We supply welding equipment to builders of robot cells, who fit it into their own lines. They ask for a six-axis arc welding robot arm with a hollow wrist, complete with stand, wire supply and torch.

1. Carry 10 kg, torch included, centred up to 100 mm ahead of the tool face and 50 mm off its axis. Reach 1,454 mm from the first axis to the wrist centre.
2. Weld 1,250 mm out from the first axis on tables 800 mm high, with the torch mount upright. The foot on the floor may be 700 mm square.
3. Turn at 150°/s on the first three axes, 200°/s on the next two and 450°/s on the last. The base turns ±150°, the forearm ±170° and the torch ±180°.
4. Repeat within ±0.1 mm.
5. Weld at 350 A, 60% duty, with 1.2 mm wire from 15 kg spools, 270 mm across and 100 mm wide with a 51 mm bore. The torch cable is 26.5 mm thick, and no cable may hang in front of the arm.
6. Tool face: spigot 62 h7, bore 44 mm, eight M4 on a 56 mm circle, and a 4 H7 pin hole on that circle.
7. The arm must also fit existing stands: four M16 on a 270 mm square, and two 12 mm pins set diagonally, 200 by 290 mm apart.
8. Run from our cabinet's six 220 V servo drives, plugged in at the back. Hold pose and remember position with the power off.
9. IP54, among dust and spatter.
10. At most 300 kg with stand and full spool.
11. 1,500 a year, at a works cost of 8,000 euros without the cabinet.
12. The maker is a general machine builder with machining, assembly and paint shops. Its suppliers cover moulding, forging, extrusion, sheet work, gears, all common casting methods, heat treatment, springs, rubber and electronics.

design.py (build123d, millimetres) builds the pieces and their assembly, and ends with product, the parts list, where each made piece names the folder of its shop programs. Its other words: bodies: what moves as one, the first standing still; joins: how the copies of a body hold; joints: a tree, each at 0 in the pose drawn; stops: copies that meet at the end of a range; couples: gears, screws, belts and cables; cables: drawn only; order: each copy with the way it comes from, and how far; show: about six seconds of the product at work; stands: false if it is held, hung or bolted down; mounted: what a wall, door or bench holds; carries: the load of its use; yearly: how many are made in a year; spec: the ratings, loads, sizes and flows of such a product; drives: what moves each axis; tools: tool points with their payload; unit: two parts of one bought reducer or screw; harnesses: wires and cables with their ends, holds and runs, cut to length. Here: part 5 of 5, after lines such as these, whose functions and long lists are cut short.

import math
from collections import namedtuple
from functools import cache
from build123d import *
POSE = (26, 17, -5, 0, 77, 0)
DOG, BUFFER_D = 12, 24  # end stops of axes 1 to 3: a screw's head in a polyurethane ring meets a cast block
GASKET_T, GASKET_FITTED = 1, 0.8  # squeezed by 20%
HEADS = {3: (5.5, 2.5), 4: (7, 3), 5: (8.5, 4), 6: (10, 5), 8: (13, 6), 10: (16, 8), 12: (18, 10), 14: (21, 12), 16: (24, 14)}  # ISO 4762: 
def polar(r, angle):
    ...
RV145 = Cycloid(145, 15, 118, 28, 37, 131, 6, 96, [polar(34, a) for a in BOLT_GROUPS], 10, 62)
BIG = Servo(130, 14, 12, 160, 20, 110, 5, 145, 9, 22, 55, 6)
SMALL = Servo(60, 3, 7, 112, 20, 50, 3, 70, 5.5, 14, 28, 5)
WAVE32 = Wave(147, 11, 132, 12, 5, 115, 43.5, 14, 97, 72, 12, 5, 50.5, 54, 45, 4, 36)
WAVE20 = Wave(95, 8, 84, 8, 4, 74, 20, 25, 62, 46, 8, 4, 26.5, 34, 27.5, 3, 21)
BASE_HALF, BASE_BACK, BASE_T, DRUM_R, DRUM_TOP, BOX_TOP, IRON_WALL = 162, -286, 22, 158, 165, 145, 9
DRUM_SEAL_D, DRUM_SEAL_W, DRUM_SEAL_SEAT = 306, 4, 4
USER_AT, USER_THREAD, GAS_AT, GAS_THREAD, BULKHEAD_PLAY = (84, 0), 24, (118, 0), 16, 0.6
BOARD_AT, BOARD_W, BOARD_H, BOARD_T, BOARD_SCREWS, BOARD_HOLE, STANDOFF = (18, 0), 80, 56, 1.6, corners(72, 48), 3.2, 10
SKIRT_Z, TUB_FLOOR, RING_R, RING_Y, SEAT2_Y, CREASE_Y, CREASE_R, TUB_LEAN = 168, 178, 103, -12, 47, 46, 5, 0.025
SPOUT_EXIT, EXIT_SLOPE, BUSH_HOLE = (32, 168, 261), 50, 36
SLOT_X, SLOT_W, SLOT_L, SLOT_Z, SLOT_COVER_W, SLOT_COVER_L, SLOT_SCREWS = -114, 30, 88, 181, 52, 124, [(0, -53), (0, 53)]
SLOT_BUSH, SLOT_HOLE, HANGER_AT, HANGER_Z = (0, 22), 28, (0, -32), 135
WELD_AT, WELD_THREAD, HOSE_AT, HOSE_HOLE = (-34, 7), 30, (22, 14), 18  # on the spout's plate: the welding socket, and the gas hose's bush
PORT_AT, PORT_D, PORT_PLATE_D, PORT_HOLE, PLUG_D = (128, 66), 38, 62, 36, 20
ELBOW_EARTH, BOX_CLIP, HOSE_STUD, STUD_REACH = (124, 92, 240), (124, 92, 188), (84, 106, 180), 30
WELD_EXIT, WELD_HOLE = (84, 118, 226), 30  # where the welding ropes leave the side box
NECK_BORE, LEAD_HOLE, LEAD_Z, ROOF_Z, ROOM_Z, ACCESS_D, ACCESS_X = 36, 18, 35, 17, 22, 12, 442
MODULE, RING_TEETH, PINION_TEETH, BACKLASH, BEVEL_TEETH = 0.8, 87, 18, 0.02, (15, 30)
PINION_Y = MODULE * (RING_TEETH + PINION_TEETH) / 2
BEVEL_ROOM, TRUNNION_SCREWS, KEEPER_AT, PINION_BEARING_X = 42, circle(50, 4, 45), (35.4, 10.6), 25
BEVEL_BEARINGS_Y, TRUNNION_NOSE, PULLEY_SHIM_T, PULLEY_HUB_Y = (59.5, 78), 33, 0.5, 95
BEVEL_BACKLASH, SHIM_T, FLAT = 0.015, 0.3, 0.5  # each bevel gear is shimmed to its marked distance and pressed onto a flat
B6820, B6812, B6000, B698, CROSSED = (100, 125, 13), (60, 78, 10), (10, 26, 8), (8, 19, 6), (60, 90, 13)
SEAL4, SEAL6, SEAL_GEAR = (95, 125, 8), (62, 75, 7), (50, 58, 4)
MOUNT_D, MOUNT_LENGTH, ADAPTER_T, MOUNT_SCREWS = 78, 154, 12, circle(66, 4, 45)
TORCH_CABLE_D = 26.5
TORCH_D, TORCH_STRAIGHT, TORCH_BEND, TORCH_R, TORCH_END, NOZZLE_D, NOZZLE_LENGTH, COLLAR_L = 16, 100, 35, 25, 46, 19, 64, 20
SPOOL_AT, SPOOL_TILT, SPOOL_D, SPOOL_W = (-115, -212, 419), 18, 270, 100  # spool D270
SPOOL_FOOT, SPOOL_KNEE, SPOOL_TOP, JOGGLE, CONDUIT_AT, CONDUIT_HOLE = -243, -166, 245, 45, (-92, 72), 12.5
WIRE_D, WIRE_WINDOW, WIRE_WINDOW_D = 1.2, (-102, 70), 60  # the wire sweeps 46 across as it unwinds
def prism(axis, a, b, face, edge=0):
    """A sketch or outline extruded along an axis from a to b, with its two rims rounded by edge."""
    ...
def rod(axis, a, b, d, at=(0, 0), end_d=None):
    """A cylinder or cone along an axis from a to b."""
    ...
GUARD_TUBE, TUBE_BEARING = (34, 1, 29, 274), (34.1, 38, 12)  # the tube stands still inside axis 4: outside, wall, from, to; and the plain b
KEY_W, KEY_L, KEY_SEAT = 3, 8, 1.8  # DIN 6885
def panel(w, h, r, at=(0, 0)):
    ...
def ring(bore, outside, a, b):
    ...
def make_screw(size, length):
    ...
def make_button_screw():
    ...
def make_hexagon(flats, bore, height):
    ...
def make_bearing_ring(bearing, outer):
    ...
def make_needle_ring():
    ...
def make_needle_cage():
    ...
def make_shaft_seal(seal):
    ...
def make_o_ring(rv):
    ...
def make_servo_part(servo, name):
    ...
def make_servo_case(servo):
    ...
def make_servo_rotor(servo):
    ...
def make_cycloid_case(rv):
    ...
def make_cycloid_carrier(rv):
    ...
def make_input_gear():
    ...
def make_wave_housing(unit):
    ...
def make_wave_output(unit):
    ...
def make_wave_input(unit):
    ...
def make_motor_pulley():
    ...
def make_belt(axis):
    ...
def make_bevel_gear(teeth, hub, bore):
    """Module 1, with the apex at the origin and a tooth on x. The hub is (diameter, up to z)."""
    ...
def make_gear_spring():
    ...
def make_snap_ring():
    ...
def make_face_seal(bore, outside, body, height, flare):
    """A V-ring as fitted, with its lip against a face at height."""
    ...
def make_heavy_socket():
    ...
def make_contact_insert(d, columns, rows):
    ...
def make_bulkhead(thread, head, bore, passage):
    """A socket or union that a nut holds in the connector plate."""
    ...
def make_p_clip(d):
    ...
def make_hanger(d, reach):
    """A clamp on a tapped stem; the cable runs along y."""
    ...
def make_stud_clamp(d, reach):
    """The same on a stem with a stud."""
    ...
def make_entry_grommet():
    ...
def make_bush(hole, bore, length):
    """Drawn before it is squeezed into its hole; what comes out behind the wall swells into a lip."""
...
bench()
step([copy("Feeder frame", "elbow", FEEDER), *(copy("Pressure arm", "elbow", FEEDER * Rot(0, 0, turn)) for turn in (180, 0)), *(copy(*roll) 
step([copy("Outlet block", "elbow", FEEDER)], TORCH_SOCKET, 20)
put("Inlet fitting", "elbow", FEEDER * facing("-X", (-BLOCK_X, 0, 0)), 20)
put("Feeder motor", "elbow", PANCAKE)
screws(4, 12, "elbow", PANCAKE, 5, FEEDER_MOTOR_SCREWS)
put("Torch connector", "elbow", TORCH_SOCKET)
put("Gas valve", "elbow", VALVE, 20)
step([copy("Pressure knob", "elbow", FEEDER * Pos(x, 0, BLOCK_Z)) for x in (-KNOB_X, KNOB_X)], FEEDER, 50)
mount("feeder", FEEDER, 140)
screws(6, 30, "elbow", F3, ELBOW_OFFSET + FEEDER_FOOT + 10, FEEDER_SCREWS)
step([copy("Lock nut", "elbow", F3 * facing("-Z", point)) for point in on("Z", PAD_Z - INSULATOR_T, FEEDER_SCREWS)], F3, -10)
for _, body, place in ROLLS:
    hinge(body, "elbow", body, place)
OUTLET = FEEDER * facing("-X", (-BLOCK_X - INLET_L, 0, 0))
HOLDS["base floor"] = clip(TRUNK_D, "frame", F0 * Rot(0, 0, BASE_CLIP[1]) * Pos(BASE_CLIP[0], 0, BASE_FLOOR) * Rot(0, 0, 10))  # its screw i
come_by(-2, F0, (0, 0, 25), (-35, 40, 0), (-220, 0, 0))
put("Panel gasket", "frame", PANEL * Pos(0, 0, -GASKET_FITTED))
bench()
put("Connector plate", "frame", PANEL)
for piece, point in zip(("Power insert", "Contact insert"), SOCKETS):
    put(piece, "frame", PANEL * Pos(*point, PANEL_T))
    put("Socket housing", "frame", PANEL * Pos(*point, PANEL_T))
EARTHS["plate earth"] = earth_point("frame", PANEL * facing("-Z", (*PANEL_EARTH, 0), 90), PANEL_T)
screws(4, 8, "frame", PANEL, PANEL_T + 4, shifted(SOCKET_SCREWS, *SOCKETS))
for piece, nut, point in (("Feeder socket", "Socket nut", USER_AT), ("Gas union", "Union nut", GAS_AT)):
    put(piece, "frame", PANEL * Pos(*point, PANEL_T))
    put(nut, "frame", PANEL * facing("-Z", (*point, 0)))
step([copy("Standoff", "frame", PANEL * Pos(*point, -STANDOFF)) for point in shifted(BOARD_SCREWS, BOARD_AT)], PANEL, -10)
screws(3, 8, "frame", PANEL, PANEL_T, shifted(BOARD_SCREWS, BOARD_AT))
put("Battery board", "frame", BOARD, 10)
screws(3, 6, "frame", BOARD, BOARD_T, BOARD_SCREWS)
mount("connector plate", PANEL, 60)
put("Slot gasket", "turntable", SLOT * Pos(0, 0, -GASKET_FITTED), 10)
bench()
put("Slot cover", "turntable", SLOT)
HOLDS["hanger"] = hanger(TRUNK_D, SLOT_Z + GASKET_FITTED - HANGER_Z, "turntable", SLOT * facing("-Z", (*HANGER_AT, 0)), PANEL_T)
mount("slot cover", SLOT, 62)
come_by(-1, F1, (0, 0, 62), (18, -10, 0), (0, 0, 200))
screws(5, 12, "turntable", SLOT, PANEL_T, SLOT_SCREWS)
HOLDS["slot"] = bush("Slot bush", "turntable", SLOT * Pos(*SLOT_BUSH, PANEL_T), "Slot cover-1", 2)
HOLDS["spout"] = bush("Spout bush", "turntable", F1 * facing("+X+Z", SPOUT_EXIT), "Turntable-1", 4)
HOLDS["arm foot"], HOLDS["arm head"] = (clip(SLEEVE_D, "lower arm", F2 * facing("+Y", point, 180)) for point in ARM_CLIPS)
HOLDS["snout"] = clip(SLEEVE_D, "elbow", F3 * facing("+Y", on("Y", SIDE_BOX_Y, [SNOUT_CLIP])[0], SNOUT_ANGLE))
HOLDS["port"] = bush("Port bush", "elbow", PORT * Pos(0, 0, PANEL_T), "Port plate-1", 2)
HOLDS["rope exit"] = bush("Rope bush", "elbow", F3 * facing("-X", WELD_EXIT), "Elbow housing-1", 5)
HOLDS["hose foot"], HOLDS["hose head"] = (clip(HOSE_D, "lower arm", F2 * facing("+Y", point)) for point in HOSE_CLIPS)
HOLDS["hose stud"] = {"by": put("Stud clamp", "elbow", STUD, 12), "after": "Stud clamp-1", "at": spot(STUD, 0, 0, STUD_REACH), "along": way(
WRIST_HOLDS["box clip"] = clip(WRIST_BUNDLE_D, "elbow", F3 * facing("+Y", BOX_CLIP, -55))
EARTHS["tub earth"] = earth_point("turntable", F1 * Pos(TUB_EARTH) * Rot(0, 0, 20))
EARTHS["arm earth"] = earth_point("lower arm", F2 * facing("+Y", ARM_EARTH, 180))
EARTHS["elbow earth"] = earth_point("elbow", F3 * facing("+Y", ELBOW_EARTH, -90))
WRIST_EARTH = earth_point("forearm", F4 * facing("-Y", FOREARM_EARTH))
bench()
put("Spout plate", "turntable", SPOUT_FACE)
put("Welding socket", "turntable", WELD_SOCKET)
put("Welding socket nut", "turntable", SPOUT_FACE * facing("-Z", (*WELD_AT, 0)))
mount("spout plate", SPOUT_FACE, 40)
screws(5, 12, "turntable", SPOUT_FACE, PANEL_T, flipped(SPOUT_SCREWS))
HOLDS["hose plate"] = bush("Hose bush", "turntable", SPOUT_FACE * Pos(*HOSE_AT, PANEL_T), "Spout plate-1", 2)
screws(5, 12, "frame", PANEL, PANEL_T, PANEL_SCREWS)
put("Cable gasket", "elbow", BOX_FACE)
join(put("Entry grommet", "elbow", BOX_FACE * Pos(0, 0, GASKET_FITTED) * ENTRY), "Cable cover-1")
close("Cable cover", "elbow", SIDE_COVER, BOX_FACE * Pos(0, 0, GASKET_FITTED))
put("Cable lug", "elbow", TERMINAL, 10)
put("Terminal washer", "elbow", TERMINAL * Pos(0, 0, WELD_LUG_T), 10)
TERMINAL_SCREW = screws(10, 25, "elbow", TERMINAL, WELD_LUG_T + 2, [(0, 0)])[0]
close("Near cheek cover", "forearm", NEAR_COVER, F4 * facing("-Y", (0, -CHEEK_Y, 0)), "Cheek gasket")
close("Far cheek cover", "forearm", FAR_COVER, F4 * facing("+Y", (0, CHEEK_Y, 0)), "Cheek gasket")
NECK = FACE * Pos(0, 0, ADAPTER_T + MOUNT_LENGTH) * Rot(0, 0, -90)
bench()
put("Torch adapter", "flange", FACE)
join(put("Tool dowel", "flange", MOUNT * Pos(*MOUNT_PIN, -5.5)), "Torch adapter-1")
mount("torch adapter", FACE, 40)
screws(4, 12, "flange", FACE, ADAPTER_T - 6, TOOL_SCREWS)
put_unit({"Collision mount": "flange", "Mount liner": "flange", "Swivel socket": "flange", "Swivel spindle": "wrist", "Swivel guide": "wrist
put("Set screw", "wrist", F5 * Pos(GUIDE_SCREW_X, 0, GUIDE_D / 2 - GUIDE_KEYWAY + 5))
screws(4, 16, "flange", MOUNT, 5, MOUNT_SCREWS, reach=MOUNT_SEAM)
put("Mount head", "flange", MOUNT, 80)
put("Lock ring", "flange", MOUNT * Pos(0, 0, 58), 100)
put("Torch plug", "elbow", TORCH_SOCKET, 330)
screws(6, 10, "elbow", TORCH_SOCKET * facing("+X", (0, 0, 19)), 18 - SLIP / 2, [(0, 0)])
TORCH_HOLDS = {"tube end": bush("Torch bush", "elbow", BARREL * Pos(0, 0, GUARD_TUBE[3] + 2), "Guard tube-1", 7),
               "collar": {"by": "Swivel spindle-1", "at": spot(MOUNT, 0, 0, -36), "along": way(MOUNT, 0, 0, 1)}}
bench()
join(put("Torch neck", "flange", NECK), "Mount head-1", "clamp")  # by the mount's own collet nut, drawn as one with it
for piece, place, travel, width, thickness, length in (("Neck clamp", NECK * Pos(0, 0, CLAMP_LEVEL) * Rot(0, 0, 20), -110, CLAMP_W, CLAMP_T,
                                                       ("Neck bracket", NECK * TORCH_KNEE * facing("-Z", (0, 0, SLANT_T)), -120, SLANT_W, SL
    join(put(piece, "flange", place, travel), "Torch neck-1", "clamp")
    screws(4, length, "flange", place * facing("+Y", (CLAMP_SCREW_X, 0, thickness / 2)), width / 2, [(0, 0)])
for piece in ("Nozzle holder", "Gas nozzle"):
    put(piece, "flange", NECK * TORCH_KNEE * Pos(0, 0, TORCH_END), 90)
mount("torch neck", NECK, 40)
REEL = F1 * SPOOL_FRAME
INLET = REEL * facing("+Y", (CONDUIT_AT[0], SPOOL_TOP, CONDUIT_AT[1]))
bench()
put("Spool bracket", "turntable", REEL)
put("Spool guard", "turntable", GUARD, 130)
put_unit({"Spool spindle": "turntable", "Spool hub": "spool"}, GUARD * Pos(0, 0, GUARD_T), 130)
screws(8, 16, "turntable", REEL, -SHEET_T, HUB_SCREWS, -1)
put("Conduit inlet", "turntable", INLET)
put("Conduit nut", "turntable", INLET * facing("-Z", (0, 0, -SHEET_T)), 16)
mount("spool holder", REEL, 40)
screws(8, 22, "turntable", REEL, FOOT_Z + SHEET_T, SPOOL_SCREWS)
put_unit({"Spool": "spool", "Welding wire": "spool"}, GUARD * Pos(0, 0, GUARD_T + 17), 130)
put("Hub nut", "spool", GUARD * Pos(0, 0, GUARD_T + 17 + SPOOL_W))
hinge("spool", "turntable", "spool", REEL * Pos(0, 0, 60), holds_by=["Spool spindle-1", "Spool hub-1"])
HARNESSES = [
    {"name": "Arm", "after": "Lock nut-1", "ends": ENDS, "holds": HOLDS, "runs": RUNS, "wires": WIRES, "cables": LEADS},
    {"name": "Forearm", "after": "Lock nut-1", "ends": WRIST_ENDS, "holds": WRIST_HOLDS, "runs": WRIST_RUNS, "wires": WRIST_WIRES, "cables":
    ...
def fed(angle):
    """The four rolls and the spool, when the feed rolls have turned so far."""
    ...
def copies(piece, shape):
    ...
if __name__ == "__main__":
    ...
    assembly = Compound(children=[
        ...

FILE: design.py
        *copies("Stop buffer", ring(HEADS[DOG][0] - 0.4, BUFFER_D, 0, DOG)),  # Stop buffer
        *copies("Drum seal", make_face_seal(DRUM_SEAL_D - DRUM_SEAL_W - 0.5, DRUM_SEAL_D + DRUM_SEAL_W + 0.5, DRUM_SEAL_SEAT, DRUM_SEAL_SEAT + SKIRT_Z - DRUM_TOP, 0)),  # Drum seal
        *copies("Large motor", make_servo_case(BIG)),  # Large motor
        *copies("Large stator", make_servo_part(BIG, "stator")),  # Large stator
        *copies("Large brake", make_servo_part(BIG, "brake")),  # Large brake
        *copies("Large encoder", make_servo_part(BIG, "encoder")),  # Large encoder
        *copies("Large rotor", make_servo_rotor(BIG)),  # Large rotor
        *copies("Input gear 190", make_input_gear()),  # Input gear 190
        *copies("Grease plug", make_grease_plug()),  # Grease plug
        *copies("Earth lock washer", ring(6.4, 11, 0, WASHER_T)),  # Earth lock washer
        *copies("Earth screw", make_screw(6, 10)),  # Earth screw
        *copies("Eye bolt", make_eye_bolt()),  # Eye bolt
        *copies("Reducer 145 case", make_cycloid_case(RV145)),  # Reducer 145 case
        *copies("Reducer 145 carrier", make_cycloid_carrier(RV145)),  # Reducer 145 carrier
        *copies("O-ring 145", make_o_ring(RV145)),  # O-ring 145
        *copies("Input gear 145", make_input_gear()),  # Input gear 145
        *copies("Wave 32 housing", make_wave_housing(WAVE32)),  # Wave 32 housing
        *copies("Wave 32 output", make_wave_output(WAVE32)),  # Wave 32 output
        *copies("Wave 32 input", make_wave_input(WAVE32)),  # Wave 32 input
        *copies("Spindle bearing outer", make_bearing_ring(B6820, outer=True)),  # Spindle bearing outer
        *copies("Spindle bearing inner", make_bearing_ring(B6820, outer=False)),  # Spindle bearing inner
        *copies("Spindle seal", make_shaft_seal(SEAL4)),  # Spindle seal
        *copies("Small motor", make_servo_case(SMALL)),  # Small motor
        *copies("Small stator", make_servo_part(SMALL, "stator")),  # Small stator
        *copies("Small brake", make_servo_part(SMALL, "brake")),  # Small brake
        *copies("Small encoder", make_servo_part(SMALL, "encoder")),  # Small encoder
        *copies("Small rotor", make_servo_rotor(SMALL)),  # Small rotor
        *copies("Motor pulley", make_motor_pulley()),  # Motor pulley
        *copies("Set screw", rod("Z", -5, 0, 4)),  # Set screw
        *copies("Motor washer", ring(4.3, 9, 0, 0.8)),  # Motor washer
        *copies("Axis 4 belt", make_belt(4)),  # Axis 4 belt
        *copies("Tube bearing", ring(TUBE_BEARING[0], TUBE_BEARING[1] + 0.1, 0, TUBE_BEARING[2])),  # Tube bearing
        *copies("Hole plug", make_bush(PLUG_D, 0, 8)),  # Hole plug
        *copies("Spindle bush", make_bush(LEAD_HOLE, WRIST_BUNDLE_D, 15)),  # Spindle bush
        *copies("Neck dowel", rod("Z", 0, 16, 6)),  # Neck dowel
        *copies("Access plug", make_bush(ACCESS_D, 0, 6)),  # Access plug
        *copies("Keeper screw", make_button_screw()),  # Keeper screw
        *copies("Gear seal", make_shaft_seal(SEAL_GEAR)),  # Gear seal
        *copies("Bevel wheel", make_bevel_gear(BEVEL_TEETH[1], [(14, 17), (11, PINION_BEARING_X - SHIM_T)], 8)),  # Bevel wheel
        *copies("Wheel shim", ring(8.1, 11, 0, SHIM_T)),  # Wheel shim
        *copies("Pinion bearing outer", make_bearing_ring(B698, outer=True)),  # Pinion bearing outer
        *copies("Pinion bearing inner", make_bearing_ring(B698, outer=False)),  # Pinion bearing inner
        *copies("Needle bearing ring", make_needle_ring()),  # Needle bearing ring
        *copies("Needle bearing needles", make_needle_cage()),  # Needle bearing needles
        *copies("Flange bearing outer", make_bearing_ring(CROSSED, outer=True)),  # Flange bearing outer
        *copies("Flange bearing inner", make_bearing_ring(CROSSED, outer=False)),  # Flange bearing inner
        *copies("Gear spring", make_gear_spring()),  # Gear spring
        *copies("Snap ring", make_snap_ring()),  # Snap ring
        *copies("Flange seal", make_shaft_seal(SEAL6)),  # Flange seal
        *copies("Wave 20 housing", make_wave_housing(WAVE20)),  # Wave 20 housing
        *copies("Wave 20 output", make_wave_output(WAVE20)),  # Wave 20 output
        *copies("Wave 20 input", make_wave_input(WAVE20)),  # Wave 20 input
        *copies("Trunnion bearing outer", make_bearing_ring(B6812, outer=True)),  # Trunnion bearing outer
        *copies("Trunnion bearing inner", make_bearing_ring(B6812, outer=False)),  # Trunnion bearing inner
        *copies("Bevel bearing outer", make_bearing_ring(B6000, outer=True)),  # Bevel bearing outer
        *copies("Bevel bearing inner", make_bearing_ring(B6000, outer=False)),  # Bevel bearing inner
        *copies("Key", prism("Z", 0, KEY_W, panel(KEY_W, KEY_L, 1.45))),  # Key
        *copies("Pulley shim", ring(10.1, 14, 0, PULLEY_SHIM_T)),  # Pulley shim
        *copies("Pinion shim", ring(6.1, 12, 0, SHIM_T)),  # Pinion shim
        *copies("Bevel pinion", make_bevel_gear(BEVEL_TEETH[0], [(12.5, BEVEL_BEARINGS_Y[0] - SHIM_T - PINION_Y)], 6)),  # Bevel pinion
        *copies("Axis 5 belt", make_belt(5)),  # Axis 5 belt
        *copies("Axis 6 belt", make_belt(6)),  # Axis 6 belt
        *copies("Insulating bush", make_insulating_bush()),  # Insulating bush
        *copies("Feeder frame", make_feeder_frame()),  # Feeder frame
        *copies("Feed roll", make_feed_roll()),  # Feed roll
        *copies("Pressure roll", make_pressure_roll()),  # Pressure roll
        *copies("Pressure arm", make_pressure_arm()),  # Pressure arm
        *copies("Outlet block", make_outlet_block()),  # Outlet block
        *copies("Inlet fitting", make_inlet_fitting()),  # Inlet fitting
        *copies("Feeder motor", make_feeder_motor()),  # Feeder motor
        *copies("Torch connector", make_cable_connector()),  # Torch connector
        *copies("Gas valve", make_gas_valve()),  # Gas valve
        *copies("Pressure knob", make_pressure_knob()),  # Pressure knob
        *copies("Lock nut", make_lock_nut()),  # Lock nut
        *copies("P-clip 18", make_p_clip(18)),  # P-clip 18
        *copies("Power insert", make_contact_insert(4, 3, 7)),  # Power insert
        *copies("Socket housing", make_heavy_socket()),  # Socket housing
        *copies("Contact insert", make_contact_insert(2, 6, 7)),  # Contact insert
        *copies("Earth stud", make_screw(6, 16)),  # Earth stud
        *copies("Feeder socket", make_bulkhead(USER_THREAD, 36, 20, 4)),  # Feeder socket
        *copies("Socket nut", make_hexagon(30, USER_THREAD, 6)),  # Socket nut
        *copies("Gas union", make_bulkhead(GAS_THREAD, 21, 6, 4)),  # Gas union
        *copies("Union nut", make_hexagon(19, GAS_THREAD, 6)),  # Union nut
        *copies("Standoff", make_hexagon(5.5, 3, STANDOFF)),  # Standoff
        *copies("Hanger clamp 18", make_hanger(TRUNK_D, SLOT_Z + GASKET_FITTED - HANGER_Z)),  # Hanger clamp 18
        *copies("Slot bush", make_bush(SLOT_HOLE, TRUNK_D, 9)),  # Slot bush
        *copies("Spout bush", make_bush(BUSH_HOLE, SLEEVE_D, 12)),  # Spout bush
        *copies("P-clip 12", make_p_clip(HOSE_D)),  # P-clip 12
        *copies("P-clip 28", make_p_clip(SLEEVE_D)),  # P-clip 28
        *copies("Stud clamp", make_stud_clamp(HOSE_D, STUD_REACH)),  # Stud clamp
        *copies("Port bush", make_bush(PORT_HOLE, PORT_BUNDLE_D, 9)),  # Port bush
        *copies("P-clip 9", make_p_clip(9)),  # P-clip 9
        *copies("Hose bush", make_bush(HOSE_HOLE, HOSE_D, 9)),  # Hose bush
        *copies("Rope bush", make_bush(WELD_HOLE, WELD_D, 12)),  # Rope bush
        *copies("Welding socket", make_bulkhead(WELD_THREAD, 40, 13, 4)),  # Welding socket
        *copies("Welding socket nut", make_hexagon(36, WELD_THREAD, 6)),  # Welding socket nut
        *copies("Entry grommet", make_entry_grommet()),  # Entry grommet
        *copies("Cable lug", make_cable_lug()),  # Cable lug
        *copies("Terminal washer", ring(10.5, 20, 0, 2)),  # Terminal washer
        *copies("Tool dowel", rod("Z", 0, 12, 4)),  # Tool dowel
        *copies("Collision mount", make_collision_mount()),  # Collision mount
        *copies("Mount liner", make_mount_liner()),  # Mount liner
        *copies("Swivel socket", make_swivel_socket()),  # Swivel socket
        *copies("Swivel spindle", make_swivel_spindle()),  # Swivel spindle
        *copies("Swivel guide", make_swivel_guide()),  # Swivel guide
        *copies("Mount head", make_mount_head()),  # Mount head
        *copies("Lock ring", ring(MOUNT_D - 6, MOUNT_D + 1, 0, 9)),  # Lock ring
        *copies("Torch plug", make_torch_plug()),  # Torch plug
        *copies("Torch bush", ring(TORCH_CABLE_D, GUARD_TUBE[0] - 2 * GUARD_TUBE[1] + 0.6, -14, 0)),  # Torch bush
        *copies("Torch neck", make_torch_neck()),  # Torch neck
        *copies("Nozzle holder", ring(TORCH_D, NOZZLE_D, -COLLAR_L, 0)),  # Nozzle holder
        *copies("Gas nozzle", make_gas_nozzle()),  # Gas nozzle
        *copies("Spool spindle", make_spool_spindle()),  # Spool spindle
        *copies("Spool hub", make_spool_hub()),  # Spool hub
        *copies("Conduit inlet", make_conduit_inlet()),  # Conduit inlet
        *copies("Conduit nut", make_hexagon(18, 12, 10.8)),  # Conduit nut
        *copies("Spool", make_spool()),  # Spool
        *copies("Welding wire", ring(170, SPOOL_D - 22, 6, SPOOL_W - 6)),  # Welding wire
        *copies("Hub nut", make_hub_nut()),  # Hub nut
        *copies("Screw M3x6", make_screw(3, 6)),  # Screw M3x6
        *copies("Screw M3x8", make_screw(3, 8)),  # Screw M3x8
        *copies("Screw M3x12", make_screw(3, 12)),  # Screw M3x12
        *copies("Screw M3x25", make_screw(3, 25)),  # Screw M3x25
        *copies("Screw M4x8", make_screw(4, 8)),  # Screw M4x8
        *copies("Screw M4x10", make_screw(4, 10)),  # Screw M4x10
        *copies("Screw M4x12", make_screw(4, 12)),  # Screw M4x12
        *copies("Screw M4x16", make_screw(4, 16)),  # Screw M4x16
        *copies("Screw M4x25", make_screw(4, 25)),  # Screw M4x25
        *copies("Screw M5x12", make_screw(5, 12)),  # Screw M5x12
        *copies("Screw M5x20", make_screw(5, 20)),  # Screw M5x20
        *copies("Screw M6x10", make_screw(6, 10)),  # Screw M6x10
        *copies("Screw M6x16", make_screw(6, 16)),  # Screw M6x16
        *copies("Screw M6x30", make_screw(6, 30)),  # Screw M6x30
        *copies("Screw M8x16", make_screw(8, 16)),  # Screw M8x16
        *copies("Screw M8x22", make_screw(8, 22)),  # Screw M8x22
        *copies("Screw M8x35", make_screw(8, 35)),  # Screw M8x35
        *copies("Screw M10x25", make_screw(10, 25)),  # Screw M10x25
        *copies("Screw M10x40", make_screw(10, 40)),  # Screw M10x40
        *copies("Screw M12x20", make_screw(12, 20)),  # Screw M12x20
        *copies("Screw M14x40", make_screw(14, 40)),  # Screw M14x40
        *copies("Screw M16x45", make_screw(16, 45)),  # Screw M16x45
    ])

GEARING = 120

# Rated and peak N m, and degrees a second. Axes 1, 2, 3 and 5 are limited by their reducers, axis 4 by its motor, and the peak of axis 6 by its bevel gears.
DRIVES = [(780, 1900, 169), (780, 1900, 169), (245, 610, 169), (48, 140, 280), (34, 74, 240), (13, 26, 520)]
# The buffers meet their blocks about 3 degrees past the ranges: axis, angle, buffer, block
STOPS = [(1, -169.6, 1, "Base-1"), (1, 169.6, 1, "Base-1"), (2, 157.7, 2, "Turntable-1"), (2, -93.7, 3, "Turntable-1"), (3, -152.6, 4, "Elbow housing-1"), (3, 82.6, 5, "Elbow housing-1")]
CONDUIT_GUARD = [["elbow", spot(OUTLET, 0, 12, 240), way(OUTLET, 0, -0.25, -1)], ["elbow", spot(OUTLET, 0, -3, 85), way(OUTLET, 0, 0, -1)]]
product = {
    "name": "Six-axis hollow-wrist arc welding robot, 10 kg, 1454 mm",
    "yearly": 1500,
    "pieces": PIECES,
    "bodies": BODIES,
    "joins": JOINS,
    "joints": JOINTS,
    "couples": [
        {"follows": "motor 1", "drive": "axis 1", "ratio": GEARING, "between": ["Input gear 190-1", "Reducer 190 carrier-1"], "unit": True},
        {"follows": "motor 2", "drive": "axis 2", "ratio": GEARING, "between": ["Input gear 190-2", "Reducer 190 carrier-2"], "unit": True},
        {"follows": "motor 3", "drive": "axis 3", "ratio": -GEARING, "between": ["Input gear 145-1", "Reducer 145 carrier-1"], "unit": True},
        {"follows": "input 4", "drive": "axis 4", "ratio": -50, "between": ["Wave 32 input-1", "Wave 32 output-1"], "unit": True},
        {"follows": "motor 4", "drive": "input 4", "between": ["Motor pulley-1", "Axis 4 pulley-1"], "belt": "Axis 4 belt-1"},
        {"follows": "input 5", "drive": "axis 5", "ratio": -80, "between": ["Wave 20 input-1", "Wave 20 output-1"], "unit": True},
        {"follows": "motor 5", "drive": "input 5", "between": ["Motor pulley-2", "Axis 5 pulley-1"], "belt": "Axis 5 belt-1"},
        {"follows": "pinion shaft", "drive": "axis 6", "ratio": -RING_TEETH / PINION_TEETH, "between": ["Pinion shaft-1", "Ring gear-1"]},
        {"follows": "bevel shaft", "drive": "pinion shaft", "ratio": -BEVEL_TEETH[1] / BEVEL_TEETH[0], "between": ["Bevel pinion-1", "Bevel wheel-1"]},
        {"follows": "motor 6", "drive": "bevel shaft", "between": ["Motor pulley-3", "Axis 6 pulley-1"], "belt": "Axis 6 belt-1"},
    ],
    "drives": [
        *({"joint": f"axis {k + 1}", "by": [f"{'Large' if k < 3 else 'Small'} {part}-{k % 3 + 1}" for part in ("motor", "rotor")], "rated": rated, "peak": peak, "speed": speed, "brake": True,
           **({"with": "axis 5"} if k == 5 else {})} for k, (rated, peak, speed) in enumerate(DRIVES)),
        *({"joint": f"feed roll {k}", "by": ["Feeder frame-1", f"Feed roll-{k}"], "rated": 1.6, "peak": 4, "speed": 1100} for k in (1, 2)),  # one motor turns both through the unit's gears
    ],
    "stops": [{"joint": f"axis {axis}", "at": angle - POSE[axis - 1], "between": [f"Stop buffer-{k}", block]} for axis, angle, k, block in STOPS],
    "tools": [{"on": "Tool flange-1", "at": spot(FACE, 0, 0, 0), "payload_kg": 10}],
    "harnesses": HARNESSES,
    "cables": [
        {"d": 11, "finish": "#b3202c plastic", "through": [  # the conduit, a Bowden sheath for the welding wire: 2.1 m, as the lowest reach needs. It is stiff, and its slack stands in a bow between the two bend guards
            ["turntable", spot(INLET, 0, 0, 160), way(INLET, 0, 0, 1)], ["lower arm", spot(F1, -600, -410, 1150), way(F1, -8, -1, 4)], ["lower arm", spot(F1, -880, -200, 1220), way(F1, 0, 1, 0)],
            *CONDUIT_GUARD, ["elbow", spot(OUTLET, 0, 0, 0), way(OUTLET, 0, 0, -1)]]},
        {"d": 21, "finish": "black rubber", "through": CONDUIT_GUARD},  # a sleeve over the conduit
        {"d": WIRE_D, "finish": "copper", "through": [  # the welding wire as it leaves the spool
            ["turntable", spot(REEL, *polar(SPOOL_D / 2 - 10, 172), CONDUIT_AT[1]), way(REEL, *polar(1, 82), 0)], ["turntable", spot(INLET, 0, 0, -18), way(INLET, 0, 0, 1)]]},
    ],
    "order": ORDER[0],
    "show": [
        {"move": {"axis 1": -60, "axis 2": -30, "axis 3": 10, "axis 5": 20}, "seconds": 1.2},
        {"move": {"axis 1": -20, "axis 2": 8, "axis 3": 18, "axis 4": 40, "axis 5": -15, "axis 6": -110}, "seconds": 1.4},
        {"move": {"axis 1": -5, "axis 2": 0, "axis 3": 27, "axis 4": 0, "axis 5": -35, "axis 6": 0, **fed(360)}, "seconds": 1.4, "steady": True},
        {"move": {"axis 1": 10, "axis 2": 8, "axis 3": 18, "axis 4": -40, "axis 5": -15, "axis 6": 110, **fed(720)}, "seconds": 1.4, "steady": True},
        {"move": {f"axis {k}": 0 for k in range(1, 7)}, "seconds": 1.2},
    ],
    "stands": False,
    "mounted": ["Floor plate-1", *(name for name in BODIES["frame"] if name.startswith("Anchor stud"))],
    "carries": [{"on": ["Tool flange-1"], "newtons": 100}],
    # The arm is hoisted by the elbow's eye-bolt thread, with axis 2 at -27 and axis 3 at 27 degrees and the spool off: its 200 kg then hang level
    # IP54: axis 1 has a face seal, every cover a gasket and every cable opening a bush; the open tub drains outward
    "spec": {"grams": 300000, "volts": 220, "ip": 54, "mates": [["Tool flange-1", "PCD 56"], ["Base-1", "holes 270"]],
             "flows": [{"of": "argon", "bar": 0.1, "in": spot(NECK, 0, 0, -40), "out": spot(NECK * TORCH_KNEE, 4.4, 0, TORCH_END + NOZZLE_LENGTH - 3), "bore": 2}]},
}
